Hi, I've got a new one for you. The regional school authorities that buy technology-class kits by tender want a wearable wooden claw arm: pupils build it, strap it on over the back of the hand and forearm, and pick things up with it. We'd plan on 3,000 kits a year. Price carries most of the tender score, so this is a cheap product. The schools won't take batteries, and pupils have to build it without glue and with nothing more than a screwdriver. If one piece breaks, we must be able to send just that piece.

It should pick up anything from a 10 mm dowel to a 45 mm ball, up to 50 g, and keep hold when the wearer relaxes the hand. The claw must also turn by at least 90 degrees about the line of the arm without the wearer twisting the arm. No finger should have to push with more than 15 N. I want the grip at least 80 mm beyond the wearer's fingers, but the built-up arm has to go on a 400 mm shelf. Keep it under 300 g when worn. It has to fit forearms up to 220 mm round, and left- and right-handers share the same kit. It's used indoors, in dry classrooms.

I'd like to sell other working heads for the same arm part later, so the claw end has to come off by hand. We're a small shop that cuts flat kits. There's no money for moulds, and our people pack kits, they don't assemble them.

**Design reasoning**

## What a 15 N finger has to do

The wearer's fingers are the only power, so the 15 N limit governs everything. There are four load cases:

- **Holding.** 50 g weighs 0.49 N, and the claw may point down with the hand relaxed.
- **Working.** Each function gets one finger at up to 15 N.
- **Blocked.** A pupil squeezes while the claw is held fast, and the full 15 N runs through the drive.
- **On the arm.** Two fingers at 15 N tip the nose down, and the hand and the strap hold it up.

## Choices that set the layout

| Question | Chosen | Alternative | Why it loses |
|---|---|---|---|
| Where the claw's drive sits | In a tool body on top of the arm part | In line ahead of it | 96 mm head + 194 mm tool + 219 mm frame = 509 mm, against 400 |
| What closes the claw | Rubber bands; a finger opens it | A finger closes it | The load drops when the hand relaxes |
| Link from lever to claw | Rigid sliding bars | Cords | Cords must be knotted to length, and unhooked to change heads |
| Finger motion | Four-bar, nearly a parallelogram | One hinge per finger | On a 45 mm ball a hinged pad tilts about 19°, which uses 0.35 of a friction of perhaps 0.5; the four-bar tilts 6° at full opening |
| Number of fingers | Three | Two | Two narrow pads let a ball roll out sideways |

Two levers hang side by side under the nose, the left to open and the right to roll. Their outer parts mirror each other, so either hand can wear the kit.

## Opening and gripping

The open lever swings 25° and pushes its bar 8 mm forward. A dog on the bar moves a slider in the tool, and the slider pushes a rod through the hollow head shaft. Three racks on the rod turn toothed heels of 8 mm pitch radius on the finger links: 8/8 rad = 57°. The pads move from 4.3 mm off the axis to 25 mm at their rear ends, so the opening runs from 8.6 to 50 mm. The gaps in the train add up to about 0.9 mm of stroke, which leaves about 48 mm.

The rod ends in a collar that turns in a T-slot, so the claw opens and shuts at any roll angle.

The slider band pulls at least 7 N. Each pad gets 7/3 × 8/28 = 0.67 N, and a band round the knuckles adds a little. Three pads at 0.67 N and a friction of 0.5 hold 1.0 N, twice the payload.

## Rolling the head with flat gears

The roll slider carries a rack with 13 mm of stroke. It turns a flat sector on a 10 mm radius, and the sector's rim, six teeth of a 24-tooth circle, meshes at a right angle with a 16-tooth wheel on the head shaft. That gives 13/10 rad × 24/16 = 112°. Play in the train may take up to 10° of it.

The payload and the head's own weight hang in front of the collar. Two 35 mm PTFE shims, one on each side of the collar's front pair of plates, take the thrust and the tipping. A 29 mm journal in a 29.5 mm bore centres the head.

## Does the finger have enough?

A push square to the middle of the ledge acts 51 mm from the axle. The driving arms are 19.4 and 23.3 mm high at the end of the stroke, where the bands pull hardest.

| | Open | Roll |
|---|---|---|
| Slider band | 8.5 N | 13 N |
| Useful load at the slider | 3 × 30 N mm / 8 mm = 11 N | 50 N mm × 1.5 / 10 mm = 7.5 N |
| At the finger | 19.5 × 19.4/51 = 7.4 N | 20.5 × 23.3/51 = 9.4 N |
| Lever's return band | 2 N | 2.5 N |
| Sum without friction | 9.4 N | 11.9 N |
| Estimate with waxed edges | up to 12 N | up to 15 N |

Rolling has no margin left. The roll band needs its 10 to 13 N, or the head won't come back; if the finger needs over 15 N, the lever's leg must be longer.

With the claw blocked, 15 N bends the roll lever's arm at its 6.3 mm neck: 33 N × 5.7 mm / 16.5 mm³ = 11 MPa. I estimate up to 20 MPa elsewhere in the drive. EN 622-5 asks only 23 MPa of the board, so those sections must be worked out with notches and repeated squeezes. A cross strip stops both levers at full travel, so a hard squeeze there goes into the frame.

## Sitting on the arm

Two fingers press 24 N down and 18 N back at the ledges. About the hand rest, the strap holds (24 × 90 + 18 × 39)/124 = 23 N, so the rest bears on the hand with about 47 N. A foam pad of 30.5 × 60 mm spreads it. A clip hangs the front saddle rib on the frame against the strap's pull; the rear rib has only its tight laps, and needs a clip too if they slip at 12 N.

## One board thickness for almost everything

A kit has 145 board pieces. At 3,000 kits, cutting them all from one 2.5 mm board needs no tooling and lets us send any piece alone. In return every shape must be flat, and thickness comes from stacking: each bar is two boards, and the head's thrust stack is three plates.

Mortises and laps are 0.08 mm under the board, to grip without glue. Each batch is gauged and the cuts follow it. Sliding pieces get 0.2 mm a side and wax.

| Pieces | Material | Process |
|---|---|---|
| Frame, levers, bars, tool body, gears, head, fingers | MDF, 2.5 mm | Laser-cut |
| Hub covers, jaw backs | MDF, 2.5 mm | Laser-cut, painted black |
| Hand, saddle, finger and grip pads | Self-adhesive foam, 1 to 3 mm | Cut on steel-rule dies |
| 24 pivot screws 2.5 × 5, 2 cap screws 2.5 × 8 | Steel | Bought |
| Lever, slider and knuckle bands | Natural rubber | Bought |
| Shims 25 × 35 × 0.3 | PTFE | Bought |
| Strap 25 × 300 and loop | Fabric, acetal | Bought |

The pivot screws are tight in the jaw cheeks and hub brackets, and the links turn on their blunt ends in 2.7 mm eyes. That saves 24 bushes. There are no cables or hoses; the bands and the strap are the only flexible runs.

## Building it and taking it apart

1. Stand the ties in the left frame side, add the axle, inner levers and bars, and close with the right side.
2. Add cheeks, outer lever plates, caps and ledges, then the wrist and saddle groups from below, and hook on the lever bands.
3. Build the head round its push rod, then thread the collar and bearing plates on its shaft.
4. Build the tool on its right side, close it, and snap the collar onto its prongs and press in its two locks.
5. Fit the rod's collar from below and hook on the slider bands.
6. Press the tool into the frame, push in two bolts and thread the strap.

To change heads, the wearer draws each bolt back 2.5 mm and lifts the tool out. Two 0.4 mm barbs at the front slip free, two ribs pull out of tight notches in the frame, and the dogs leave the sliders, with no band to unhook.

## Check against the brief

| Target | Verdict |
|---|---|
| 400 mm shelf | Met: 96 + 263.5 = 359.5 mm |
| 80 mm beyond the fingers | To be tested on hands: from the ledge's front edge to the middle of the pads, about 97 mm when shut and 86 mm on a 45 mm ball; if fingertips pass that edge by over 6 mm, the ledge must move back |
| 10 to 45 mm objects | Met: 8.6 to about 48 mm after play |
| 50 g held by a relaxed hand | To be tested: 1.0 N against 0.49 N, if the foam gives 0.5 and the stretched band keeps its pull in storage |
| Turn of 90° | Met: 102° after play; the return is to be tested |
| 15 N per finger | To be tested: opening 12 N, rolling right at 15 N |
| 300 g | To be weighed: estimate 220 g |
| Forearm of 220 mm | To be tested: the strap closes about 250 mm round arm and saddle with a 50 mm overlap |
| Either hand | Met; the left lever always opens |
| No batteries, no glue, one screwdriver | Met for batteries and screwdriver. Glue is open: MDF may vary by ±0.2 mm, so each batch must be sorted to within the 0.08 mm grip. The foam is self-adhesive; whether the nicks of the sheets' holding tabs need trimming on sliding edges is to be tested |
| Single spare pieces | Met for the board: it is pressed or screwed together |
| Claw off by hand | To be tested: the pull that frees the barbs and the tight ribs |
| 3,000 a year, cheap | Not costed: laser time, board, bought parts and packing must be priced before the tender |
| No moulds, packing only, dry rooms | Met: press-out sheets of MDF, a dry-room board; the strap comes sewn to its loop |

These weak spots stay open:

- Twisting the head by hand, or squeezing hard while it is held in mid-travel, can break teeth or arms. A slipping clutch would add pieces, but is needed unless the buyer settles for spares, which must still be asked.
- On unwaxed edges the head may stop short on its way back. Wax isn't in the kit list yet and must be added.
- 145 pieces make a long build, which suits a class but not a hurry.

design.py (build123d, millimetres) builds the pieces and their assembly, and ends with product, the parts list, where each made piece names the folder of its shop programs. Part 1 of 3:

FILE: design.py
"""Wearable three-finger claw: a kit of laser-cut fibreboard, worked by two finger levers.

The kit's own frame has X back along the roll axis from the collar's front face, Y across and Z up.
"""
from math import acos, asin, atan2, cos, degrees, hypot, pi, radians, sin, tan

from build123d import *


# Board and fits. The pieces come in press-out sheets; the nicks of their holding tabs aren't drawn
T = 2.5
GRIP = 0.08  # a mortise or lap is this much under the board, set by the kerf offset on a test comb; it holds without glue
PLAY = 0.2  # on each side of a waxed piece that slides
DRIVE_GAP = (0.1, 0.2)  # on the side of a dog or collar that the elastic presses, and on its slack side
END_PLAY = 0.25  # on each side of a turning plate
LEAD = 0.4  # lead-in on tenons and laps
SLIT, SLIT_INSET = 0.5, 1.2  # frees a barb or a springy tenon
JOURNAL_PLAY, BUSH_PLAY, EYE_PLAY = 0.35, 0.3, 0.2  # on the diameter at a lever, the sector and a link's eye
SCREW_D, SCREW_HEAD, PILOT = 2.5, (4.8, 2.07), 1.9  # pan-head tapping screws 2.5
PIVOT_SCREW_L, PIVOT_SCREW_PITCH, CAP_SCREW_L = 5, 0.9, 8
EYE_D = SCREW_D + EYE_PLAY  # a pivot screw is tight in its cheek or bracket and carries no pull; the link turns on its blunt end

# Layers across the kit, each by its inner face
DRIVE_Y = 4  # inner lever plates, bars and sliders
TOOL_Y = 8.25
FRAME_Y = TOOL_Y + T
CHEEK_Y = 20.75
LEVER_Y = CHEEK_Y + 3 * T + END_PLAY
CAP_Y = LEVER_Y + T + END_PLAY
DRIVE_MID, LEVER_MID = DRIVE_Y + T / 2, LEVER_Y + T / 2
BAR_Y = DRIVE_MID - T  # each bar is two boards, with its seam on the middle of the lever's arm
OPEN_STROKE, ROLL_STROKE = STROKES = 8, 13  # of bars and sliders
OPEN_SWING, ROLL_SWING = SWINGS = 25, 35  # of the levers

# Levers, measured from their axle
AXLE_X, AXLE_Z = 59.5, -42.5
CAP_TENON = 7.5
AXLE_W, JOURNAL_SEAT, AXLE_SHOULDER = 8.5, 9.6, 16
AXLE_STEPS = [(DRIVE_Y - END_PLAY, AXLE_SHOULDER), (DRIVE_Y + T + END_PLAY, JOURNAL_SEAT), (CAP_Y, AXLE_W)]  # to y, width; they set the levers' end play
AXLE_LAP_Y = 18  # the two strips meet outside the frame, so that the upright one is whole under the levers
LEVER_HUB_R = 12.5
JOURNAL_D, SPACER_D = 13, 16
CAP_R, CAP_CORNER = 8.7, 5
LEVER_FOOT, LEVER_FOOT_R = (-24.5, -50), 3
LEVER_LEG = [(-8, -9, 0), (-16.5, -13.5), (-25, -24), (-24, -31.5), (-20, -39.5), (-19, -46), (*LEVER_FOOT, LEVER_FOOT_R),
             (-36.5, -49), (-42, -43), (-44.5, -23), (-28, 2), (-16.5, 12)]
LEVER_TAIL = [(11, 22.5, 0), (11, 24, 0), (9, 24, 0.5), (11, 27, 1), (17.5, 26), (22, 24), (24, 19), (12, 4.5, 0)]
LEVER_NOTCH = (11, 23.3)  # seat of the return band
LEG_WINDOW = [(-29.5, -14, 0.5), (-20.5, -0.5), (-15, 4), (-14.5, -4)]
TAIL_WINDOW = [(-0.5, 11.5), (12.5, 17), (6, 8.5)]
ARM_HEAD_D, ARM_LEAD = 8, 2  # the inner plate's driving arm; its head ends this far behind the axle
ARM_FLAT = (85, -45)  # the head is cut flat between these angles from the arm, where it never meets its fork
OPEN_NECK = [(-11, 10, 0), (-8, 6.5), (-4, 2.4, 3), (-2, 3.4, 0), (0, -ARM_HEAD_D / 2, 0), (-4, -4.3, 3), (-12, -11, 0)]  # from the head, along and across the arm
ROLL_NECK = [(-15.5, 9, 0), (-10, 5.8), (-5.3, 1.3, 3.5), (-2.5, 3, 0), (0, -ARM_HEAD_D / 2, 0), (-6.5, -4.4, 4), (-15.5, -11, 0)]
LEVER_HEEL = (-10.5, 15.5)  # the released lever lies flat under the front tie
LEVER_SHOULDER = [(*LEVER_HEEL, 0.5), (-3.5, LEVER_HEEL[1]), (1, 11, 0)]
SPUR_L, SPUR_TOP = 26, 9.5  # the inner plate's spur, as it lies under the lever stop and takes a finger's full force
SPUR = [(0, 0), (7, SPUR_TOP), (SPUR_L, SPUR_TOP, 1), (SPUR_L, 5.5), (9, -7.5)]
LEDGE_AT, LEDGE_SLOPE = (-38.5, -42), 38  # a point of the ledge's top face
LEDGE_REAR, LEDGE_LAP, LEDGE_Y = 18, 11, 43
LEDGE_INNER_LAP = 4  # in the inner plate
LEDGE_INNER = [(-3, DRIVE_Y + T), (-7, 11.5), (-7, 24), (-3.5, LEVER_Y)]
LEDGE_OUTER = [(-2, LEVER_Y + T), (-1.5, 37), (5, LEDGE_Y), (15.5, LEDGE_Y), (LEDGE_REAR, 36.5)]
LEDGE_RIB_AT, LEDGE_RIB_H, LEDGE_RIB_TENON, LEDGE_RIB_Y = 6, 4, 3, 40
FINGER_PAD_T = 1

# Controller frame
TIE_X, TIE_TOP = 49.5, -10.7
FRAME_TOP, FRAME_BOTTOM, SADDLE_SEAT = -1, -33, -30.5
FRAME_SIDE = [(44.5, -14.5), (48, TIE_TOP), (54, TIE_TOP), (70, 3.5), (84, 3.5), (88, FRAME_TOP), (117, FRAME_TOP), (120.5, -4), (138, -4),
              (149, 3), (160, 2.5), (238.5, -3), (263, -17.5), (263.5, -25), (260, SADDLE_SEAT), (209, SADDLE_SEAT), (202, -26.5),
              (160, -25.5), (142, -25.5), (135, FRAME_BOTTOM), (98, FRAME_BOTTOM), (95, -30), (82, -30), (69, -46), (64, -51), (54, -51), (49.5, -46),
              (47, -38), (44.5, -26)]
FRAME_WINDOWS = [[(160.5, -20.5), (165, -16), (179.5, -16), (188.5, -21, 0.7)], [(195, -16.5), (216, -16.5), (211, -24.5)],
                 [(236, -9), (251.5, -17.5), (247, -22.5), (229, -21.5)]]
CHEEK = [(44, -14), (48, -10), (55, -10), (70, 2), (85, 2), (94, -6.5), (104, -7), (108, -9.5), (121, -9.5), (124.5, -7),
         (133, -7), (136, -10), (136, -30), (133.5, FRAME_BOTTOM), (97.5, FRAME_BOTTOM), (92.5, -28.5), (80, -28.5), (69, -46), (64, -51), (54, -51),
         (49, -46), (45.5, -34), (44, -26)]
CHEEK_WINDOWS = [[(59, -20), (62, -23), (86, -12.5), (81.5, -7.5), (74.5, -7.5)], [(80, -23), (90.5, -17.5), (96.5, -23)]]
TIE_BEAM_Z, TIE_TENON_Z, TIE_PEG_Z = (-25, -14.5), (-23.5, -17), -36.5
TIE_WINDOW, TIE_LEG_Y = (-4, 4, -19.5, -13.5), 7  # only the left side has the leg, so that the levers go in past the tie
CATCH_Z, CATCH_H, CATCH_BARB, CATCH_ANGLE = -22, 2, 0.4, 55  # two barbs of the tool snap into windows of the front tie, and a pull frees them
TAIL_TIE_Z, TAIL_TIE_H = -9, 7
TAIL_TIE_TOP = TAIL_TIE_Z + (T + TAIL_TIE_H) / 2
STOP_X, STOP_Z, STOP_TENON_Z = AXLE_X + SPUR_L - T - 0.5, (AXLE_Z + SPUR_TOP, -22.3), -27.5  # the lever stop
BOLT_X, BOLT_Z = 143.5, (-16.5, -12.5)  # two bolts lock the tool's tail in the frame
BOLT_GRIP = [(0, -18.5, 0.3), (0, -11, 0.3), (2.5, -11), (9, -19), (9, -27), (5, -27), (4.5, -18.5)]  # out from the frame side, with room for a fingertip under it

# Wrist rest
WRIST_X = (100.5, 128.5)  # front faces of its ribs
WRIST_MID, WRIST_GAP = (sum(WRIST_X) + T) / 2, WRIST_X[1] - WRIST_X[0] - T
WRIST_TOP, WRIST_WEB, WRIST_LAP, WRIST_BOTTOM = -8.5, -22, -27, -39.5
WRIST_RIB = [(CHEEK_Y + T / 2, WRIST_WEB, 0), (CHEEK_Y + T / 2, WRIST_TOP, 0), (35, WRIST_TOP), (55, -25.5, 8), (59.5, -33.5, 8), (59.5, -39), (50.5, -44.5),
             (48, -44), (44.5, -40.5), (41, -37), (37, -36), (30, WRIST_BOTTOM)]
WRIST_WINDOW = [(27.5, -27.5), (32, -24.5), (37, -29), (27.5, -35)]
HOOK_Z, HOOK_W = (-6, -3.5), 5.5
COMB_TOP = -17.5  # both ribs guide the bars between their teeth
SHELF_Z, SHELF_TENON_Y = -20, (27.5, 35)
SHELF = [(8.5, 36.5), (9, 40.5), (WRIST_GAP / 2, 40.5), (WRIST_GAP / 2, CHEEK_Y + T)]
WING_AT, WING_LEAN = (44, -24.5), 38  # a point of its outer face
WING_SHOULDER, WING_LAP, WING_MOUTH = 4.5, -6, -22
WING = [(4.5, 8.5), (8.5, WING_SHOULDER, 0.5), ((WRIST_GAP + T) / 2, WING_SHOULDER, 0), ((WRIST_GAP + T) / 2, 0, 0), (16, 0), (19.5, -4.5), (19.5, -16), (9, -24.5)]
WING_WINDOW = [(3.5, -1.5), (6, 0.5), (6, -4), (3.5, -6)]
WING_WINDOW_AT = (-2.5, -11)
REST_Y, REST_FOOT, REST_TENON, REST_PAD_T = 30, 20, 12, 3

# Saddle and strap
SADDLE_X = (222.5, 255)
SADDLE_MID, SADDLE_GAP = (sum(SADDLE_X) + T) / 2, SADDLE_X[1] - SADDLE_X[0] - T
SADDLE_TOP, SADDLE_LAP = (-10, -15.5), -23
SADDLE_WEB, REAR_SADDLE_WEB = -14.5, -12.3  # the front one
SADDLE_ARCH = [(28, -35.5), (24, -43.5, 1), (12, -37.5)]
SADDLE_EAR_Y = 16.5
SADDLE_SIDE_WINDOW = [(17, -22.5), (19.5, -30.5), (15.5, -30)]
SADDLE_WINDOW = [(-6, -17), (6, -17), (0, -24.5)]
SADDLE_CLIP_BACK, SADDLE_CLIP_JAW, SADDLE_CLIP_SEAT = 6, 3.5, TAIL_TIE_TOP - 1.5
SEAT_Z, SEAT_Y, SEAT_TENON = -35, 11, 9.5
ANCHOR_AT, ANCHOR_SLOPE, ANCHOR_TENON = (20, -38.2), 28, 5.2
ANCHOR_INNER, ANCHOR_SLOT, ANCHOR_OUTER = -7.5, (3.6, 6.8), 10
LINER_T, LINER_W, LINER_INSET = 2, 10, 2
STRAP_W, STRAP_T, STRAP_Y = 25, 1.2, 24.6  # 25 mm hook-and-loop webbing
STRAP_TOP = SEAT_Z + T + STRAP_T / 2
STRAP_PILE = [(-13.5, -32), (-13.5, -27.5), (-18, -29), (-26, -36), (-26, -39), (-24.5, -38.5)]
STRAP_HANGS_Z = -44
BUCKLE_BAR, BUCKLE_UPPER, BUCKLE_LOWER = 2.6, (-26.5, -51), (-34.5, -56.8)

# Bars in the controller and their keys: (middle x, underside z, length)
KEY_SHOULDER = 1.5
KEEL_Z = WRIST_WEB + 0.3
KEY_ROOM = 0.5  # round a key of the other bar, and beyond a key's travel
FRONT_BAR_KEY_Z, REAR_BAR_KEY_Z = -16.5, -12
OPEN_BAR_KEYS = [(96, FRONT_BAR_KEY_Z, 6), (136, REAR_BAR_KEY_Z, 6)]
ROLL_BAR_KEYS = [(118, FRONT_BAR_KEY_Z, 6), (174, -10, 20)]
FRAME_TRACKS = [(73, ROLL_BAR_KEYS[0]),  # front end, and the key that rests at the rear end
                *[(x - length / 2 - stroke - KEY_ROOM, (x, z, length)) for (x, z, length), stroke in zip((OPEN_BAR_KEYS[1], ROLL_BAR_KEYS[1]), STROKES)]]
BAR_TOP = -4.8
FORK_W, FORK_DROP, FORK_PLAY = (5, 3), 1.2, 0.1  # front and rear prong of the fork that takes a lever's arm
FORK_ROOF = (2.4, 3.6)  # over the head's middle at its highest, in front and behind
OPEN_DOG_X = (AXLE_X + OPEN_STROKE + ARM_LEAD - ARM_HEAD_D / 2 - FORK_PLAY - FORK_W[0], 86.3)  # each bar's dog stands in a notch of its slider
ROLL_DOG_X = (82.5, OPEN_DOG_X[1])
OPEN_DOG_Z, ROLL_DOG_Z = (-10.2, -7.2), (-8.8, -2)
DOG_HOOK_X, DOG_Z, DOG_CLEAR = 89.5, -8, 0.6
OPEN_BAR = [(OPEN_DOG_X[1], OPEN_DOG_Z[1], 0.5), (OPEN_DOG_X[1], OPEN_DOG_Z[0] - DOG_CLEAR, 0.3),
            (DOG_HOOK_X + 1, OPEN_DOG_Z[0] - DOG_CLEAR), (DOG_HOOK_X + 4, BAR_TOP), (141.5, BAR_TOP), (141.5, KEEL_Z), (78.5, KEEL_Z, 3)]
ROLL_BAR = [(ROLL_DOG_X[0], ROLL_DOG_Z[0], 0.6), (ROLL_DOG_X[0], BAR_TOP, 0), (ROLL_DOG_X[0] + 0.7, ROLL_DOG_Z[1], 0.5), (ROLL_DOG_X[1], ROLL_DOG_Z[1], 0.5),
            (ROLL_DOG_X[1], BAR_TOP, 0.3), (188.5, BAR_TOP), (188.5, -13), (166, -13), (155, KEEL_Z), (82, KEEL_Z, 0.4)]

# Collar
COLLAR_REAR_X = 14.5
PRONG_TOP, PRONG_FRONT_Z, PRONG_REAR_Z, BARB = 32.5, 23.5, 21.5, 0.5
PRONG_SLIT_Z, TIP_SLIT = 22.5, [(-0.3, 25.3), (-3, 26)]
PRONG = [(COLLAR_REAR_X + T, PRONG_REAR_Z, 0), (COLLAR_REAR_X, PRONG_REAR_Z, 0), (COLLAR_REAR_X, PRONG_SLIT_Z + SLIT, 0), (2 * T + 1, PRONG_SLIT_Z + SLIT, 0),
         (2 * T + 1, PRONG_SLIT_Z, 0), (COLLAR_REAR_X - SLIT, PRONG_SLIT_Z, 0), (COLLAR_REAR_X - SLIT, PRONG_REAR_Z - BARB, 0), (2 * T + 2, PRONG_REAR_Z, 0),
         (2 * T, PRONG_REAR_Z, 0.5), (2 * T, PRONG_FRONT_Z, 0), (SLIT, PRONG_FRONT_Z, 0), (SLIT, TIP_SLIT[0][1] + SLIT, 0), (TIP_SLIT[1][0], TIP_SLIT[1][1] + SLIT, 0),
         (*TIP_SLIT[1], 0), (*TIP_SLIT[0], 0), (TIP_SLIT[0][0], PRONG_FRONT_Z - BARB, 0), (-5.5, 24.5, 0.8), (-6, 26.5, 1), (-2.5, PRONG_TOP, 1)]
LOCK_Z, LOCK_LAP, LOCK_TOP, LOCK_Y = 26.5, 29.5, 33, 13
TONGUE_W, TONGUE_H = 3.2, 3
COLLAR_WAIST = [(24, 11, 4), (24, -3, 4), (20, -11, 4)]
COLLAR_FRONT = [(LOCK_Y, LOCK_Z, 0), (LOCK_Y + 0.3, LOCK_Z + 1, 0.4), (15.5, LOCK_Z + 1, 0.6), *COLLAR_WAIST, (14, -LOCK_Z, 0.4)]
COLLAR_MARK = [(-1.5, 20), (1.5, 20), (0, 23.5)]
COLLAR_TOP, COLLAR_BOTTOM = 30.5, -28
COLLAR = [(14.5, COLLAR_TOP, 1), *COLLAR_WAIST, (13.5, COLLAR_BOTTOM, 0.5)]
FRONT_BORE, REAR_BORE = 29.5, 37
BEARING_PLAY = (0.5, 0.7)  # off the diameter of the front journal, which centres the head, and of the rear one, which takes knocks

# Tool body
TOOL_BOTTOM, TOOL_FOOT = -7, -14
LUG_Z, LUG_X = -18.7, (140, 149.5)  # a lug reaches down to the bolt
CATCH_X, CATCH_W = TIE_X + T, (1.8, 1.3)  # the barb's leg, at its root and its tip
CATCH = [(CATCH_X + CATCH_W[0], TIE_TOP, 1), (CATCH_X + CATCH_W[1], CATCH_Z - CATCH_H, 0.4), (CATCH_X + 0.2, CATCH_Z - CATCH_H, 0), (CATCH_X - CATCH_BARB, CATCH_Z - 0.7, 0),
         (CATCH_X - CATCH_BARB, CATCH_Z - CATCH_BARB / tan(radians(CATCH_ANGLE)), 0), (CATCH_X, CATCH_Z, 0), (CATCH_X, TIE_TOP, 0)]
TOOL_BACK = [(69.5, PRONG_TOP, 4), (77, 27, 3), (114, 26.5, 4), (125, 21, 4), (183.5, 20, 3), (192.5, 15, 2), (193.5, 6.5, 3), (178, TOOL_BOTTOM),
             (LUG_X[1], TOOL_BOTTOM, 0.3), (LUG_X[1], LUG_Z), (LUG_X[0], LUG_Z), (LUG_X[0], TOOL_BOTTOM), (88, TOOL_BOTTOM), (84, TIE_TOP), *CATCH,
             (TIE_X, TIE_TOP, 0), (TIE_X, TOOL_FOOT + LEAD, 0), (TIE_X - LEAD, TOOL_FOOT, 0), (47, TOOL_FOOT, 0.5), (47, -12, 0), (24, -PRONG_TOP, 3)]
SECTOR_Z = 15.1
DECK_Z, DECK_TENON_X, DECK_X = SECTOR_Z - PLAY - T, (30, 49.5), (27, 52)
ROOF_Z = SECTOR_Z + T + 0.5  # the rack's nose stays clear when the roll slider tips in its tracks
TOOL_MOUTH = [(COLLAR_REAR_X + T, -17, 0), (22.5, -17, 0.3), (22.5, -11), (26.5, -2.5), (24.5, 2), (24.5, 10), (29.5, DECK_Z + T, 0.3),
              (DECK_TENON_X[0] + 1, DECK_Z + T, 0), (DECK_TENON_X[0] + 1, 14, 0), (51.5, 14, 0.3), (51.5, 12.5), (58, 5), (64.5, 5), (69.5, 11.5), (62, 18.7),
              (50.5, 18.7, 0), (50, ROOF_Z, 0), (30, ROOF_Z, 0), (29.5, 18.7, 0), (COLLAR_REAR_X + T, 18.7, 0)]
TOOL_WINDOWS = [[(30, 5), (33.5, 8.5), (46.5, 8.5), (53.5, 2), (32.5, 2.5)], [(31, -10.5), (39, -10.5), (31, -18), (29, -15.5)],
                [(69.5, 21.5), (89.5, 21.5), (87, 15.5), (77, 14.5)]]
ROOF_X, ROOF_TENON_X = (72, 157), (100.5, 122)
BELLY_X, BELLY_Z = (116.5, 130.5), 0
BELLY_TONGUE_X = 171  # guides the tails of both sliders
CLIP_AT, CLIP_RISE, CLIP_LAP, CLIP_L, CLIP_Y = (177.5, 11), 4, 8, 15.5, 13
RIB_X, RIB_BOTTOM, RIB_LAP, RIB_WEB, RIB_COMB = (90.5, 108), -4, 1, 3, 7
RIB_EAR = [(TOOL_Y + T / 2, 22.5, 0), (14.5, 22.5), (19.5, 15), (19.5, 12), (14.5, -1), (FRAME_Y + T, RIB_BOTTOM, 0.5)]
SIDE_KEY_Z, SIDE_KEY_TENON_Y, SIDE_KEY_Y = 12, (13, 16.5), 19

# Sliders in the tool, with their keys and return bands
FRONT_KEY_Z, TAIL_KEY_Z, SLIDER_KEY_L = -6, 5.7, 6
OPEN_KEYS = [(49, FRONT_KEY_Z, SLIDER_KEY_L), (139, TAIL_KEY_Z, SLIDER_KEY_L)]
ROLL_KEYS = [(73, FRONT_KEY_Z, SLIDER_KEY_L), (162, TAIL_KEY_Z, SLIDER_KEY_L)]
TOOL_TRACKS = [(34, ROLL_KEYS[0]), (123, ROLL_KEYS[1])]
PUSHER_X, NOSE_X, PUSHER_SIDE_X, PUSHER_REAR_X = 30.4, 41.8, 45, 58
PUSHER_TENONS = [(44.5, 49), (51.5, 56)]  # of the lower and the upper pusher
OVERTRAVEL = 0.4  # the open slider can go so far behind its dog, and its band still pulls the shut claw
OPEN_NOTCH_X = (OPEN_DOG_X[0] - OVERTRAVEL, OPEN_DOG_X[1] + DRIVE_GAP[0])
ROLL_NOTCH_X = (ROLL_DOG_X[0] - DRIVE_GAP[0], ROLL_DOG_X[1] + DRIVE_GAP[1])
KEY_BAY_X = ROLL_KEYS[0][0] - SLIDER_KEY_L / 2 - ROLL_STROKE - 3 * KEY_ROOM  # the roll slider's front key passes through the open slider here
KEY_BAY_Z = (FRONT_KEY_Z - KEY_ROOM, FRONT_KEY_Z + T + KEY_ROOM)
SLIDER_KEEL, TAIL_KEEL = RIB_WEB + 0.3, BELLY_Z + 0.3
OPEN_SLIDER = [(38.5, 1.5 * T + PLAY, 0.3), (38.5, 6.3, 1.8), (47, 6.3), (52, 7.5), (65, 7.5), (72, 14), (128, 14), (144.6, 11), (144.6, TAIL_KEEL), (139.5, TAIL_KEEL), (139.5, SLIDER_KEEL),
               (DOG_HOOK_X, SLIDER_KEEL, 0.8), (DOG_HOOK_X, OPEN_DOG_Z[0]), (OPEN_NOTCH_X[1], OPEN_DOG_Z[0], 0.5), (OPEN_NOTCH_X[1], KEY_BAY_Z[1], 0.5),
               (KEY_BAY_X, KEY_BAY_Z[1], 1.6), (KEY_BAY_X, KEY_BAY_Z[0], 1.6), (OPEN_NOTCH_X[0], KEY_BAY_Z[0], 0.3),
               (OPEN_NOTCH_X[0], OPEN_DOG_Z[0], 0.5), (44, OPEN_DOG_Z[0]), (NOSE_X, -7), (NOSE_X, 1.5 * T + PLAY, 0)]
ROLL_FOOT_Z, ROLL_NOTCH_Z = ROLL_DOG_Z[0] + DOG_CLEAR, ROLL_DOG_Z[1] + DOG_CLEAR
ROLL_SLIDER = [(66, 9), (67, SECTOR_Z, 0.3), (82.5, SECTOR_Z, 0), (84, SECTOR_Z + T), (138, SECTOR_Z + T), (143, 15), (163, 15), (169.5, 10), (169.5, TAIL_KEEL),
               (156.5, TAIL_KEEL), (156.5, 8.7, 0.3), (127.3, 8.7), (125.5, SLIDER_KEEL), (DOG_HOOK_X, SLIDER_KEEL, 0.8), (DOG_HOOK_X, BAR_TOP + DOG_CLEAR),
               (ROLL_NOTCH_X[1], BAR_TOP + DOG_CLEAR, 0.5), (ROLL_NOTCH_X[1], ROLL_NOTCH_Z, 0.5), (ROLL_NOTCH_X[0], ROLL_NOTCH_Z, 0.5),
               (ROLL_NOTCH_X[0], ROLL_FOOT_Z, 0.5), (67, ROLL_FOOT_Z)]
HORN_W, HORN_BARB, HORN_TOP = 5.5, 1.3, 23.8
HORN_X = [ROOF_TENON_X[0] - HORN_W - gap for gap in (1, DRIVE_GAP[0])]  # open, roll; the roll slider rests with its horn on the roof
POST_X, POST_W, POST_FOOT = (144, 152.3), 6, 3  # rear edges
BAND_SPANS = [post - HORN_BARB - x for post, x in zip(POST_X, HORN_X)]
SLIDER_BAND, LEVER_BAND = 1.3, 1.1  # square sections, as stretched
BAND_NECK = ROOF_Z + T + SLIDER_BAND + PLAY
BANDS = {"Open lever band": (22, 1.4, "black"),  # flat length and section as sold; it pulls 3 to 4 N and brings back its lever and bar
         "Roll lever band": (22, 1.4, "black"),  # 3 to 5 N, likewise
         "Slider band": (25, 1.8, "amber"),  # 7 to 8.5 N; with the knuckle band it gives 0.8 N at each shut pad
         "Roll slider band": (25, 2, "black")}  # 10 to 13 N in line with the rack, which roll the head back, open or loaded

# Roll gearing, module 2
MODULE, PRESSURE_ANGLE, ADDENDUM, RACK_ADDENDUM, TIP_ROOM, BACKLASH = 2, 25, 1.8, 1.5, 0.3, 0.2
TOOTH_SHIFT = 0.6  # the pinion's teeth are this much thicker and the rack's thinner, so that both are equally strong at the root
PINION_TEETH, SECTOR_TEETH, WHEEL_TEETH = 10, 24, 16  # of the full circles
PINION_R = MODULE * PINION_TEETH / 2
SECTOR_X, SECTOR_Y, SECTOR_FLANK = 44.5, -6, 7
PINION_CUT, SECTOR_CUT, ROOT_FILLET = 3, 6, 0.4  # teeth cut
SECTOR_END, SECTOR_FIRST = 92, 98.6  # angles of the rim's end and of its first tooth
SECTOR_TOOTH = [(22.4, 1.5), (24.5, 1.4), (27, 0.85)]  # radius and half width at root, pitch and tip
SECTOR_SKEW = 12  # the teeth lean, as the pivot stands beside the wheel's axis
SECTOR_RIM_R, SECTOR_SPOKE = 18, 132
BUSH_D, PIN_W, PIN_TENON, PIN_HEAD = 9, 5, 4, 12
RACK_PITCH = pi * MODULE
RACK_BACK, RACK_STEP_X, RACK_TENON_X = 10.8, 61.5, (69, 79)
WHEEL_X = 19
WHEEL_TOOTH = [(14.3, 1.45), (16, 1.22), (18, 0.55)]
SECTOR_SWING = degrees(ROLL_STROKE / PINION_R)
ROLL = SECTOR_SWING * SECTOR_TEETH / WHEEL_TEETH  # the play in the train takes up to 10 degrees of it

# Head shaft
SLIP_WASHER, SLIP_PLAY = (25, 35, 0.3), 0.1  # a PTFE shim to the sizes of DIN 988 on each side of the collar; the two take the head's thrust and its overhang
WASHER_X, WASHER_D = -T - SLIP_WASHER[2] - SLIP_PLAY, 36
THRUST_X, THRUST_R, THRUST_FLAT = 2 * T + SLIP_WASHER[2] + SLIP_PLAY, 20, 17.2
SHAFT_IN, SHAFT_STEPS = 5, [(THRUST_X, 12.3), (COLLAR_REAR_X, 11.4), (WHEEL_X, 10.6), (WHEEL_X + T, 9.8)]  # to x, outer radius
SHAFT_PIN_X, SHAFT_PIN_R, SHAFT_PIN_L = THRUST_X + 3 * T, 7.8, 8  # behind the thrust plates
ROD_W, ROD_NECK, ROD_TAIL, ROD_HEAD, ROD_HEAD_L = 5.5, 2.6, 3.4, 4.4, 2.6
ROD_COLLAR_X, ROD_COLLAR_D = 33.5, 8.4
ROD_END_X = ROD_COLLAR_X + T + ROD_HEAD_L

# Hub and fingers: x along the axis, r out from it, v across a finger
HUB_FRONT_X, HUB_REAR_X = -41.5, -7.5
HUB_R, HUB_FLAT, HUB_NOTCH, HUB_LAP, HUB_EYE = 17.3, 13.8, 11.1, 13, 2.8
HUB_LOBE = [(6, -6), (15, -11.5), (18.5, -10.5), (22, -4.5), (22, 4.5), (18.5, 10.5), (15, 11.5), (6, 6)]
JAW_V = 4.8  # inner faces of jaw cheeks and hub brackets
LINK_V = JAW_V - PLAY - T
HUB_INNER, HUB_OUTER, JAW_INNER, JAW_OUTER = (-32, 13.3), (-15, 17), (-60, 21), (-39.7, 24.3)  # the four pivots
LINK_R = 3.9
BRACKET = [(HUB_FRONT_X + T, 14, 0), (-35, 17.6, 3), (-15, 21.3, 5), (-9.5, 20.3, 0.3), (-9.3, 19.5, 0.3), (WASHER_X, 19.4, 0.5), (WASHER_X, 8, 0.3), (-13, 8),
           (-17, 5.3), (HUB_FRONT_X + T, 5.3, 0)]
BRACKET_TENON_R, BRACKET_NOSE = (5.3, 9), -44.7
BRACKET_WINDOW = [(-27.5, 9.5), (-27, 12), (-19.5, 13.5), (-15.5, 12), (-18, 9.5)]
COVER_FRONT_R, COVER_REAR_R, COVER_TENON = 13.3, 18.3, (4, 6)  # its middle plane in the two hub plates
COVER_RUN = HUB_REAR_X - HUB_FRONT_X
COVER_SLOPE = degrees(atan2(COVER_REAR_R - COVER_FRONT_R, COVER_RUN))
COVER_L = hypot(COVER_RUN, COVER_REAR_R - COVER_FRONT_R)
COVER = [(6.2, 1.5, 0.3), (6.2, 4.5), (4.6, 6), (4.8, 22), (8.3, 28.5), (8.3, COVER_L - 1.5, 0.5)]
HEEL_TEETH, HEEL_CUT, HEEL_TIP_R, MESH_DEPTH = 8, 3, 10.3, 1.4  # the inner link's heel is a pinion
HEEL_R, HEEL_BACKLASH = MODULE * HEEL_TEETH / 2, 0.3
HEEL_NECK, HEEL_FLANK_R = (7.3, 1.2), 8.5  # to radius, half width; on the undercut from there to the involute the rack pulls a finger fully shut
LINK_SWING = degrees(OPEN_STROKE / HEEL_R)
FINGER_RACK_X = HUB_FRONT_X + T + 2 * PLAY + OPEN_STROKE  # its first tooth
FINGER_RACK_R, SPINE_V = HUB_INNER[1] - HEEL_R + MESH_DEPTH - T, LINK_V - PLAY
SPIDER_X, SPIDER_R = FINGER_RACK_X + (HEEL_CUT - 1) * RACK_PITCH + T, 7.5
RACK_HEAD_V, RACK_HEAD_L = 3.3, 5
LINK_REST = HUB_NOTCH + DRIVE_GAP[0] - HUB_INNER[1]
HEEL_WEB = [(0, 0), (-5, LINK_REST, 0), (-2.5, -7.5), (0, -HEEL_R)]
INNER_LINK = [(-31.5, 6), (-26.5, -0.5), (-25, LINK_REST), HEEL_WEB[1], (0, 0, 0), (-28, 7.5, 0)]
INNER_LINK_WINDOW = [(-24, 0.3), (-21, 3.2), (-21, -0.5)]
INNER_TIE = ((-8.3, 2.4), 0)  # place and angle
OUTER_LINK = [(-24.7, 7.3, 0), (-24, 11.1, 0), (-14.5, 10.5), (-2.3, 8.9), (3.2, 2.2, 0), (0, 0, 0)]
OUTER_LINK_WINDOW = [(-18.2, 4.8), (-15, 8.3), (-15, 4.8)]
OUTER_TIE = ((-5.2, 4.9), -45)
LINK_TIE_TENON, LINK_TIE_L = 4, 6.5
JAW = [(-96, 5), (-96, 10.5), (-72.5, 23, 6), (-58.5, 26, 0), (-57.5, 30, 0.5), (-44.5, 33), (-30, 30), (-37, 18.5), (-59, 15, 4), (-70.5, 5)]
JAW_WINDOW = [(-52, 28.5), (-45, 31), (-47, 27)]
SOLE_R, SOLE_X, SOLE_TENON_X, SOLE_TENON = 7.3, (-95.5, -70), (-88.5, -75.5), 5
GRIP_PAD_T, GRIP_PAD_REAR = 3, -68
BACK_AT, BACK_SLOPE, BACK_SLOT = (-81.5, 11.5), 22, 17.5
BACK = [(JAW_V - 0.05, -1.2, 1), (JAW_V - 0.05, 5.2, 0), (JAW_V + T + 0.3, 5.2, 0), (11.2, 9), (11.2, 14.5),
        (JAW_V + T + 1, BACK_SLOT, 0.5), (JAW_V, BACK_SLOT, 0), (JAW_V, 14.5, 0)]
GUARD_AT, GUARD_SLOPE = (-45, 23.5), 15
GUARD = [(JAW_V, 1, 0), (JAW_V, 0, 0), (9.5, 0), (11.5, 2.5), (11.5, 7.5), (JAW_V + T, 15.5)]
CORD_D, CORD_NOTCH, CORD_TURN_R = 1, (-41.8, 31.2), 12
CORD_BAND = (80, 1)  # flat length and section of the one endless band round all three knuckles; it pulls 0.7 to 1 N

TILT = 8.5
SIDES = (-1, 1)  # left, right; the right side mirrors the left
FINGERS = [Rot(120 * k, 0, 0) for k in range(3)]
GAPS = [Rot(60 + 120 * k, 0, 0) for k in range(3)]  # between the fingers


def rounded(points, radius=0, closed=True):
    """Lines through the points with an arc at each corner; a point is (place, radius), or (place, None) for the common radius."""
    corners = []
    for k, (p, r) in enumerate(points):
        before, after = points[k - 1][0] - p, points[(k + 1) % len(points)][0] - p
        r, half = radius if r is None else r, radians(before.get_angle(after)) / 2
        if not r or half > radians(89) or not closed and k in (0, len(points) - 1):
            corners.append((p, None, p))
            continue
        run = min(r / tan(half), 0.48 * before.length, 0.48 * after.length)
        a, b = before.normalized(), after.normalized()
        corners.append((p + a * run, p + (a + b).normalized() * run * (1 - sin(half)) / cos(half), p + b * run))
    edges = []
    for k, (start, middle, end) in enumerate(corners):
        if middle is not None:
            edges.append(Edge.make_three_point_arc(start, middle, end))
        if closed or k < len(corners) - 1:
            edges.append(Edge.make_line(end, corners[(k + 1) % len(corners)][0]))
    return Wire(edges)


def both(half):
    """A half outline and its mirror image."""
    return [*half, *[(-p[0], *p[1:]) for p in half[::-1] if p[0]]]


def polar(r, angle):
    return r * cos(radians(angle)), r * sin(radians(angle))


def involute(base, half_angle, tip, start=None):
    """Three points of a flank that leaves its base circle at this angle (radians) from the tooth's middle; an undercut one starts further out."""
    start = start or base
    return [polar(r, degrees(half_angle - tan(acos(base / r)) + acos(base / r))) for r in (start, (start + tip) / 2, tip)]


def offset_from(point, origin):
    return point[0] - origin[0], point[1] - origin[1]


class Outline(BaseSketchObject):
    """A polygon with rounded corners; a third number gives a corner its own radius."""

    def __init__(self, points, radius=0, mode=Mode.ADD):
        if sum(a[0] * b[1] - b[0] * a[1] for a, b in zip(points, [*points[1:], points[0]])) < 0:
            points = points[::-1]
        super().__init__(Face(rounded([(Vector(*p[:2]), p[2] if len(p) > 2 else None) for p in points], radius)), mode=mode)


class Strip(Outline):
    """A rectangle between its edges."""

    def __init__(self, x0, x1, y0, y1, radius=0, mode=Mode.ADD):
        super().__init__([(x0, y0), (x1, y0), (x1, y1), (x0, y1)], radius, mode)


class Tenon(Outline):
    """A rectangle with a lead-in at each corner."""

    def __init__(self, x0, x1, y0, y1):
        (x0, x1), (y0, y1) = sorted((x0, x1)), sorted((y0, y1))
        super().__init__([(x0 + LEAD, y0), (x1 - LEAD, y0), (x1, y0 + LEAD), (x1, y1 - LEAD), (x1 - LEAD, y1), (x0 + LEAD, y1), (x0, y1 - LEAD), (x0, y0 + LEAD)])


def slits(low, high, root, end, along="X"):
    """Two cuts that make the edges of a tenon spring."""
    with BuildSketch() as cuts:
        for at in (low + SLIT_INSET, high - SLIT_INSET - SLIT):
            Strip(*((root, end, at, at + SLIT) if along == "X" else (at, at + SLIT, root, end)))
    return cuts.sketch


class Mortise(Strip):
    """The tight hole for a tenon of these edges."""

    def __init__(self, x0, x1, y0, y1):
        (x0, x1), (y0, y1) = sorted((x0, x1)), sorted((y0, y1))
        super().__init__(x0 + GRIP / 2, x1 - GRIP / 2, y0 + GRIP / 2, y1 - GRIP / 2, mode=Mode.SUBTRACT)


class Lap(Outline):
    """An open slot along Y (or X) that grips a board lying about `middle`, from its flared mouth to its floor."""

    def __init__(self, middle, mouth, floor, along="Y"):
        out, half = 1 if mouth > floor else -1, (T - GRIP) / 2
        side = [(half, floor), (half, mouth - out * LEAD), (half + LEAD, mouth), (half + LEAD, mouth + out * LEAD)]
        points = [(middle + a, b) for a, b in both(side)]
        super().__init__(points if along == "Y" else [p[::-1] for p in points], mode=Mode.SUBTRACT)


class Track(Strip):
    """The slot in which a key slides."""

    def __init__(self, front, key):
        x, z, length = key
        super().__init__(front, x + length / 2 + PLAY, z - PLAY, z + T + PLAY, mode=Mode.SUBTRACT)


class AxleHole(Outline):
    """The tight cross that keys a piece on the axle."""

    def __init__(self, width=AXLE_W):
        a, b = (T - GRIP) / 2, (width - GRIP) / 2
        super().__init__(both([(a, b), (a, a), (b, a), (b, -a), (a, -a), (a, -b)]), mode=Mode.SUBTRACT)


class Tooth(BaseSketchObject):
    """A gear tooth along X, from points (x, half width): its foot, and three on the arc of its flank."""

    def __init__(self, foot, flank, lean=0):
        right, left = ([Vector(x, s * w + (x - flank[1][0]) * tan(radians(lean))) for x, w in (foot, *flank)] for s in SIDES)
        super().__init__(Face(Wire([Edge.make_line(*right[:2]), Edge.make_three_point_arc(*right[1:]), Edge.make_line(right[3], left[3]),
                                    Edge.make_three_point_arc(*left[:0:-1]), Edge.make_line(left[1], left[0]), Edge.make_line(left[0], right[0])])))


class Ribbon(Outline):
    """Webbing seen from its edge, along points (y, z, bend radius)."""

    def __init__(self, path):
        ways = [(Vector(*b[:2]) - Vector(*a[:2])).normalized() for a, b in zip(path, path[1:])]
        left, right = [], []
        for (y, z, r), a, b in zip(path, [ways[0], *ways], [*ways, ways[-1]]):
            out = Vector(-a.Y - b.Y, a.X + b.X) * (STRAP_T / 2 / (1 + a.dot(b)))
            turn = STRAP_T / 2 * (1 if a.cross(b).Z > 0 else -1)
            left.append((y + out.X, z + out.Y, r and r - turn))
            right.append((y - out.X, z - out.Y, r and r + turn))
        super().__init__(left + right[::-1])


# ---------------------------------------------------------------- controller

def make_frame_side():
    with BuildPart() as part:
        with BuildSketch():
            Outline(FRAME_SIDE, 2)
            Strip(WRIST_MID - REST_FOOT / 2, WRIST_MID + REST_FOOT / 2, WRIST_BOTTOM + T, WRIST_LAP)
            Tenon(WRIST_MID - REST_TENON / 2, WRIST_MID + REST_TENON / 2, WRIST_BOTTOM, WRIST_LAP)
            for window in FRAME_WINDOWS:
                Outline(window, 1, Mode.SUBTRACT)
            for track in FRAME_TRACKS:
                Track(*track)
            for x in RIB_X:
                Lap(x + T / 2, FRAME_TOP, RIB_BOTTOM)
            for x in WRIST_X:
                Lap(x + T / 2, FRAME_BOTTOM, WRIST_LAP)
            for x in SADDLE_X:
                Lap(x + T / 2, SADDLE_SEAT, SADDLE_LAP)
            Mortise(TIE_X, TIE_X + T, *TIE_BEAM_Z)
            Mortise(TIE_X, TIE_X + T, TIE_PEG_Z, TIE_PEG_Z + T)
            Mortise(SADDLE_X[0], SADDLE_X[0] + T, TAIL_TIE_Z, TAIL_TIE_Z + T)
            Mortise(STOP_X, STOP_X + T, STOP_TENON_Z, STOP_Z[1])
            Mortise(BOLT_X, BOLT_X + T, *BOLT_Z)
            with Locations((AXLE_X, AXLE_Z)):
                AxleHole()
        extrude(amount=T)
    return part.part


def make_cheek():
    with BuildPart() as part:
        with BuildSketch():
            Outline(CHEEK, 2)
            for window in CHEEK_WINDOWS:
                Outline(window, 0.9, Mode.SUBTRACT)
            for x in WRIST_X:
                Lap(x + T / 2, FRAME_BOTTOM, WRIST_LAP)
            Mortise(TIE_X, TIE_X + T, *TIE_TENON_Z)
            with Locations((AXLE_X, AXLE_Z)):
                AxleHole()
        extrude(amount=T)
    return part.part


def make_front_tie():
    """Spaces the frame sides and cheeks, seats and catches the tool, and stops the released levers."""
    stop, end = AXLE_Z + LEVER_HEEL[1], CHEEK_Y + T + 0.8
    with BuildPart() as part:
        with BuildSketch():
            Outline([(FRAME_Y, stop), (FRAME_Y, TIE_TOP), (-FRAME_Y, TIE_TOP), (-FRAME_Y, TIE_PEG_Z - 1), (-TIE_LEG_Y, TIE_PEG_Z - 1), (-TIE_LEG_Y, stop, 0)], LEAD)
            Tenon(-CHEEK_Y, CHEEK_Y, *TIE_BEAM_Z)
            Tenon(-end, end, *TIE_TENON_Z)
            Tenon(-TIE_LEG_Y - 1, -FRAME_Y - T, TIE_PEG_Z, TIE_PEG_Z + T)
            for s in SIDES:
                add(slits(*TIE_TENON_Z, s * CHEEK_Y, s * (end + 1)), mode=Mode.SUBTRACT)
                Strip(s * (TOOL_Y - PLAY), s * (FRAME_Y + PLAY), CATCH_Z - CATCH_H, CATCH_Z, mode=Mode.SUBTRACT)
            Strip(*TIE_WINDOW, 0.5, Mode.SUBTRACT)
        extrude(amount=T)
    return part.part


def make_tail_tie():
    with BuildPart() as part:
        with BuildSketch():
            Strip(-FRAME_Y, FRAME_Y, TAIL_TIE_TOP - TAIL_TIE_H, TAIL_TIE_TOP, 0.5)
            Tenon(-FRAME_Y - T, FRAME_Y + T, TAIL_TIE_Z, TAIL_TIE_Z + T)
            Lap(0, TAIL_TIE_TOP, SADDLE_CLIP_SEAT)
        extrude(amount=T)
    return part.part


def make_lever_stop():
    """Ends the travel of both levers, so that a hard squeeze passes by the bars and gears."""
    with BuildPart() as part:
        with BuildSketch():
            Strip(-FRAME_Y, FRAME_Y, *STOP_Z, LEAD)
            Tenon(-FRAME_Y - T, FRAME_Y + T, STOP_TENON_Z, STOP_Z[1])
        extrude(amount=T)
    return part.part


def make_tool_bolt():
    """Goes through a frame side into the lug of the tool; drawn back by one board, it frees the tool."""
    with BuildPart() as part:
        with BuildSketch():
            Tenon(TOOL_Y, FRAME_Y + T + 1, *BOLT_Z)
            with Locations((FRAME_Y + T, 0)):
                Outline(BOLT_GRIP, 1.5)
        extrude(amount=T)
    return part.part


def wrist_rib(hooks):
    with BuildPart() as part:
        with BuildSketch() as half:
            Outline([(0, WRIST_BOTTOM, 0), (0, WRIST_WEB, 0), *WRIST_RIB], 2)
            if hooks:
                Strip(LEVER_Y, LEVER_Y + T, WRIST_TOP - 1, HOOK_Z[0])
                with Locations((LEVER_MID, 0)):
                    Outline(both([(HOOK_W / 2, HOOK_Z[0], 0.4), (HOOK_W / 2 - 0.8, HOOK_Z[1], 1.8)]))
            Tenon(BAR_Y + 2 * T + PLAY, FRAME_Y + GRIP / 2 - LEAD, WRIST_WEB - 1, COMB_TOP)
            Outline(WRIST_WINDOW, 0.6, Mode.SUBTRACT)
            Lap(FRAME_Y + T / 2, WRIST_WEB, WRIST_LAP)
            Lap(CHEEK_Y + T / 2, WRIST_TOP, WRIST_LAP)
            Mortise(*SHELF_TENON_Y, SHELF_Z, SHELF_Z + T)
            with Locations(Location(WING_AT, WING_LEAN)):
                Lap(-T / 2, WING_MOUTH, WING_LAP)
            mirror(half.sketch, Plane.YZ)
            Tenon(PLAY - BAR_Y, BAR_Y - PLAY, WRIST_WEB - 1, COMB_TOP)
        extrude(amount=T)
    return part.part


def make_front_wrist_rib():
    return wrist_rib(hooks=True)


def make_rear_wrist_rib():
    return wrist_rib(hooks=False)


def make_shelf():
    with BuildPart() as part:
        with BuildSketch():
            Outline(both(SHELF), 0.4)
            Tenon(-WRIST_GAP / 2 - T, WRIST_GAP / 2 + T, *SHELF_TENON_Y)
        extrude(amount=T)
    return part.part


def make_wing():
    with BuildPart() as part:
        with BuildSketch():
            Outline(both(WING), 2)
            for s in SIDES:
                Lap(s * (WRIST_GAP + T) / 2, WING_SHOULDER, WING_LAP)
            with Locations(*[(0, at) for at in WING_WINDOW_AT]):
                Outline(both(WING_WINDOW), 0.5, Mode.SUBTRACT)
        extrude(amount=T)
    return part.part


def make_hand_rest():
    with BuildPart() as part:
        with BuildSketch():
            RectangleRounded(WRIST_GAP, 2 * REST_Y, 1)
            for s in SIDES:
                Mortise(-REST_TENON / 2, REST_TENON / 2, s * FRAME_Y, s * (FRAME_Y + T))
        extrude(amount=T)
    return part.part


def make_hand_pad():
    with BuildPart() as part:
        with BuildSketch():
            RectangleRounded(WRIST_GAP + 2 * T, 2 * REST_Y, 2)
        extrude(amount=REST_PAD_T)
    return part.part

def saddle_rib(top, web):
    with BuildPart() as part:
        with BuildSketch() as half:
            Outline([(0, SADDLE_ARCH[-1][1], 0), (0, web, 0), (FRAME_Y + T / 2, web, 0), (FRAME_Y + T / 2, top, 0), (SADDLE_EAR_Y, top), *SADDLE_ARCH], 1.5)
            Lap(FRAME_Y + T / 2, max(top, web), SADDLE_LAP)
            Outline(SADDLE_SIDE_WINDOW, 0.4, Mode.SUBTRACT)
            with Locations(Location(ANCHOR_AT, -ANCHOR_SLOPE)):
                Mortise(-ANCHOR_TENON / 2, ANCHOR_TENON / 2, -T / 2, T / 2)
            mirror(half.sketch, Plane.YZ)
            Mortise(-SEAT_TENON / 2, SEAT_TENON / 2, SEAT_Z, SEAT_Z + T)
            Outline(SADDLE_WINDOW, 0.6, Mode.SUBTRACT)
        extrude(amount=T)
    return part.part


def make_front_saddle_rib():
    return saddle_rib(SADDLE_TOP[0], SADDLE_WEB)


def make_rear_saddle_rib():
    return saddle_rib(SADDLE_TOP[1], REAR_SADDLE_WEB)


def make_saddle_clip():
    """Hangs the front saddle rib on the tail tie, against the pull of the strap."""
    under, front = SADDLE_WINDOW[0][1] - PLAY, -1
    with BuildPart() as part:
        with BuildSketch():
            Strip(front, T + SADDLE_CLIP_BACK, under - SADDLE_CLIP_JAW, SADDLE_CLIP_SEAT + SADDLE_CLIP_JAW, 0.8)
            for low, high in ((under, SADDLE_WEB + PLAY), (TAIL_TIE_TOP - TAIL_TIE_H + GRIP / 2, SADDLE_CLIP_SEAT - GRIP / 2)):
                Outline([(2 * front, low - 0.8), (0, low), (T, low), (T, high), (0, high), (2 * front, high + 0.8)], mode=Mode.SUBTRACT)
        extrude(amount=T)
    return part.part


def make_saddle_seat():
    with BuildPart() as part:
        with BuildSketch():
            RectangleRounded(SADDLE_GAP, 2 * SEAT_Y, 0.5)
            Tenon(-SADDLE_GAP / 2 - T, SADDLE_GAP / 2 + T, -SEAT_TENON / 2, SEAT_TENON / 2)
            for s in SIDES:
                add(slits(-SEAT_TENON / 2, SEAT_TENON / 2, s * SADDLE_GAP / 2, s * SADDLE_GAP), mode=Mode.SUBTRACT)
        extrude(amount=T)
    return part.part


def make_strap_anchor():
    half, shoulder = SADDLE_GAP / 2, ANCHOR_SLOT[1] - 0.8
    with BuildPart() as part:
        with BuildSketch():
            Outline(both([(half, ANCHOR_INNER), (half, shoulder, 0), (half + T, shoulder), (half + T, ANCHOR_OUTER - 2.5), (half - 1.5, ANCHOR_OUTER, 2)]), 0.5)
            Tenon(-half - T, half + T, -ANCHOR_TENON / 2, ANCHOR_TENON / 2)
            Strip(-STRAP_W / 2 - 0.5, STRAP_W / 2 + 0.5, *ANCHOR_SLOT, 0.8, Mode.SUBTRACT)  # for 25 mm webbing
        extrude(amount=T)
    return part.part


def make_saddle_liner():
    with BuildPart() as part:
        with BuildSketch():
            RectangleRounded(SADDLE_GAP - 0.6, LINER_W, 1)
        extrude(amount=LINER_T)
    return part.part


def lever_foot():
    """Height of the kit's origin over the floor."""
    leg = rounded([(Vector(AXLE_X + p[0], 0, AXLE_Z + p[1]), LEVER_FOOT_R) for p in LEVER_LEG[5:8]], closed=False)
    return -(Rot(0, TILT, 0) * leg).bounding_box().min.Z


LIFT = lever_foot()
STRAP_X = SADDLE_MID - STRAP_W / 2
STRAP_FLOOR = STRAP_X * tan(radians(TILT)) - LIFT / cos(radians(TILT)) + STRAP_T / 2
STRAP_LOOP = [(STRAP_Y, STRAP_HANGS_Z, 0), (STRAP_Y, -47.5, 3), (35.5, -53, 4), (33.5, STRAP_FLOOR, 4), (22, STRAP_FLOOR, 6), (11, -58.5, 6), (-3, STRAP_FLOOR, 12),
              (-39, STRAP_FLOOR, 4.5), (-39, -53.5, 2.5), (-32.3, -53.5, 2), (-29, -60, 2.5), (-12, -60, 12), (11, -56.9, 6),
              (22.6, STRAP_FLOOR + 1.4, 4.6), (32.3, STRAP_FLOOR + 1.4, 2.6), (33.5, -56, 0)]


def make_strap():
    """Hook-and-loop strap: over the saddle, down through both anchors, round the arm and back through its buckle."""
    shoulder = ANCHOR_AT[1] + (T + STRAP_T) / 2 / cos(radians(ANCHOR_SLOPE))
    crown_y = ANCHOR_AT[0] - (STRAP_TOP - shoulder) / tan(radians(ANCHOR_SLOPE))
    slot_z = shoulder - (STRAP_Y - ANCHOR_AT[0]) * tan(radians(ANCHOR_SLOPE))
    hanging = (0, sin(radians(TILT)), cos(radians(TILT)))
    with BuildPart() as part:
        with BuildSketch():
            Ribbon(both([(STRAP_Y, STRAP_HANGS_Z - 1, 0), (STRAP_Y, slot_z, 1), (crown_y, STRAP_TOP, 3)]))
            Outline(STRAP_PILE, 1)
        extrude(amount=STRAP_W)
        with BuildSketch():
            Ribbon(STRAP_LOOP)
            Ribbon([(-STRAP_Y, STRAP_HANGS_Z, 0), (-STRAP_Y, BUCKLE_UPPER[1], 0)])
            with Locations(BUCKLE_UPPER):
                Circle(BUCKLE_BAR / 2 + STRAP_T + 0.05)
                Circle(BUCKLE_BAR / 2 + 0.05, mode=Mode.SUBTRACT)
        extrude(amount=STRAP_W / cos(radians(TILT)), dir=hanging)
    return part.part


def make_buckle():
    """Moulded loop for 25 mm webbing."""
    with BuildPart() as part:
        with BuildSketch():
            RectangleRounded(STRAP_W + 2 + 2 * BUCKLE_BAR, hypot(*offset_from(BUCKLE_LOWER, BUCKLE_UPPER)) + BUCKLE_BAR, 1.5 + BUCKLE_BAR)
            RectangleRounded(STRAP_W + 2, hypot(*offset_from(BUCKLE_LOWER, BUCKLE_UPPER)) - BUCKLE_BAR, 1.5, mode=Mode.SUBTRACT)
        extrude(amount=BUCKLE_BAR / 2, both=True)
        fillet(part.edges().filter_by(Plane.XY), BUCKLE_BAR / 2 - 0.1)
    return part.part


def cross_strip(lap):
    """Two of these, lapped end for end, make the cross axle; each step seats a disc, and the slit at the closed end takes the cap's screw."""
    end = CAP_Y + T
    with BuildPart() as part:
        with BuildSketch():
            for y, width in AXLE_STEPS:
                Strip(-y, y, -width / 2, width / 2, LEAD / 2)
            Tenon(-end, end, -CAP_TENON / 2, CAP_TENON / 2)
            Lap(0, end, lap, along="X")
            Strip(-end - 1, -end + CAP_SCREW_L + 1, -PILOT / 2, PILOT / 2, mode=Mode.SUBTRACT)
        extrude(amount=T)
    return part.part


def make_axle_strip():
    return cross_strip(-AXLE_LAP_Y)


def make_axle_upright():
    return cross_strip(AXLE_LAP_Y)


def axle_disc(d, seat):
    with BuildPart() as part:
        with BuildSketch():
            Circle(d / 2)
            AxleHole(seat)
        extrude(amount=T)
    return part.part


def make_lever_journal():
    return axle_disc(JOURNAL_D - JOURNAL_PLAY, JOURNAL_SEAT)


def make_axle_spacer():
    return axle_disc(SPACER_D, AXLE_W)


def make_axle_cap():
    with BuildPart() as part:
        with BuildSketch():
            Outline([polar(CAP_R, 60 * k) for k in range(6)], CAP_CORNER)
            AxleHole(CAP_TENON)
        extrude(amount=T)
    return part.part


def arm_head(stroke, swing):
    """Where a released lever's driving arm ends, for this stroke of its bar."""
    x = stroke + ARM_LEAD
    return x, (x * cos(radians(swing)) - ARM_LEAD) / sin(radians(swing))


OPEN_ARM, ROLL_ARM = ARMS = [arm_head(*drive) for drive in zip(STROKES, SWINGS)]


def lever_blank(top, windows, lap):
    with BuildSketch() as blank:
        Outline(LEVER_LEG + top, 3)
        Circle(LEVER_HUB_R)
        for window in windows:
            Outline(window, 1, Mode.SUBTRACT)
        with Locations(Location(LEDGE_AT, LEDGE_SLOPE)):
            Lap(-T / 2, LEDGE_REAR + 1, lap, along="X")
    return blank.sketch


def make_outer_lever_plate():
    with BuildPart() as part:
        with BuildSketch():
            add(lever_blank(LEVER_TAIL, [LEG_WINDOW, TAIL_WINDOW], LEDGE_LAP))
            Circle(JOURNAL_D / 2, mode=Mode.SUBTRACT)
            with Locations(Location(LEDGE_AT, LEDGE_SLOPE)):
                Mortise(LEDGE_RIB_AT, LEDGE_RIB_AT + T, -T - LEDGE_RIB_H, -T)
        extrude(amount=T)
    return part.part


def inner_lever_plate(head, neck, swing):
    with BuildPart() as part:
        with BuildSketch():
            add(lever_blank(LEVER_SHOULDER, [LEG_WINDOW], LEDGE_INNER_LAP))
            with Locations(Location(head, degrees(atan2(head[1], head[0])))):
                Outline(neck, 3)
                Circle(ARM_HEAD_D / 2)
                Outline([*[polar(ARM_HEAD_D / 2, angle) for angle in ARM_FLAT], *[polar(1.5 * ARM_HEAD_D, angle) for angle in ARM_FLAT[::-1]]], mode=Mode.SUBTRACT)
            with Locations(Rot(0, 0, -swing)):
                Outline(SPUR, 3)
            Circle(JOURNAL_D / 2, mode=Mode.SUBTRACT)
            with Locations(Location(LEDGE_AT, LEDGE_SLOPE)):
                Mortise(LEDGE_RIB_AT, LEDGE_RIB_AT + T, -T - LEDGE_RIB_TENON, -T / 2)
        extrude(amount=T)
    return part.part


def make_open_lever_plate():
    return inner_lever_plate(OPEN_ARM, OPEN_NECK, OPEN_SWING)


def make_roll_lever_plate():
    return inner_lever_plate(ROLL_ARM, ROLL_NECK, ROLL_SWING)


def make_ledge():
    with BuildPart() as part:
        with BuildSketch():
            Outline([(LEDGE_REAR, DRIVE_Y, 0.5), (LEDGE_INNER_LAP, DRIVE_Y, 0), (LEDGE_INNER_LAP, DRIVE_Y + T, 0), *LEDGE_INNER, *LEDGE_OUTER], 1.5)
            Lap(LEVER_MID, LEDGE_INNER[-1][0], LEDGE_LAP, along="X")
        extrude(amount=T)
    return part.part


def make_ledge_rib():
    with BuildPart() as part:
        with BuildSketch():
            Tenon(DRIVE_Y + T, LEDGE_RIB_Y, 0, LEDGE_RIB_H)
            Tenon(DRIVE_Y, LEVER_Y, 0, LEDGE_RIB_TENON)
        extrude(amount=T)
    return part.part


def make_inner_finger_pad():
    with BuildPart() as part:
        with BuildSketch():
            Outline([(LEDGE_REAR, DRIVE_Y + T), *LEDGE_INNER, (LEDGE_REAR, LEVER_Y)], 1.5)
        extrude(amount=FINGER_PAD_T)
    return part.part


def make_outer_finger_pad():
    with BuildPart() as part:
        with BuildSketch():
            Outline([*LEDGE_OUTER, (LEDGE_REAR, LEVER_Y + T)], 1.5)
        extrude(amount=FINGER_PAD_T)
    return part.part


def key_holes(keys):
    with BuildSketch() as holes:
        for x, z, length in keys:
            Strip(x - (length - GRIP) / 2, x + (length - GRIP) / 2, z + GRIP / 2, z + T - GRIP / 2)
    return holes.sketch


def bar(outline, keys, head, other_keys, strokes):
    """Its fork takes the head of a lever's arm, and the keys of the other bar pass through its windows."""
    x, half, (front, rear) = AXLE_X + head[0], ARM_HEAD_D / 2 + FORK_PLAY, FORK_W
    tips, top = AXLE_Z + head[1] - FORK_DROP, AXLE_Z + hypot(*head)
    with BuildPart() as part:
        with BuildSketch():
            Outline([*outline, (x + half + rear, tips), (x + half, tips, FORK_DROP), (x + half, top + FORK_ROOF[1], 2.2), (x - half, top + FORK_ROOF[0], 2.5),
                     (x - half, tips, FORK_DROP), (x - half - front, tips), (x - half - front, outline[0][1], 0.3)], 1)
            add(key_holes(keys), mode=Mode.SUBTRACT)
            for at, z, length in other_keys:
                Strip(at - length / 2 - strokes[1] - KEY_ROOM, at + length / 2 + strokes[0] + KEY_ROOM, z - KEY_ROOM, z + T + KEY_ROOM, KEY_ROOM, Mode.SUBTRACT)
        extrude(amount=T)
    return part.part


def make_open_bar():
    return bar(OPEN_BAR, OPEN_BAR_KEYS, OPEN_ARM, ROLL_BAR_KEYS[:1], STROKES)


def make_roll_bar():
    return bar(ROLL_BAR, ROLL_BAR_KEYS, ROLL_ARM, OPEN_BAR_KEYS, STROKES[::-1])


def key(length, wall, seat):
    """Goes through its bar or slider up to a shoulder on the inner side, and runs with its plain ends in the tracks of both walls."""
    with BuildPart() as part:
        with BuildSketch():
            Tenon(-length / 2, length / 2, PLAY - wall - T, wall + T - PLAY)
            Strip(-length / 2 - KEY_SHOULDER, length / 2 + KEY_SHOULDER, -seat, T - seat, LEAD)
        extrude(amount=T)
    return part.part


def make_bar_key():
    return key(OPEN_BAR_KEYS[0][2], FRAME_Y, BAR_Y)


def make_long_bar_key():
    return key(ROLL_BAR_KEYS[1][2], FRAME_Y, BAR_Y)


def band(span, section):
    """A rubber band as hooked over two edges of board."""
    with BuildPart() as part:
        with BuildSketch():
            Strip(-section, span + section, -T / 2 - section, T / 2 + section, section)
            Strip(0, span, -T / 2, T / 2, mode=Mode.SUBTRACT)
        extrude(amount=section)
    return part.part


LEVER_BAND_FROM = Vector(AXLE_X + LEVER_NOTCH[0], 0, AXLE_Z + LEVER_NOTCH[1])
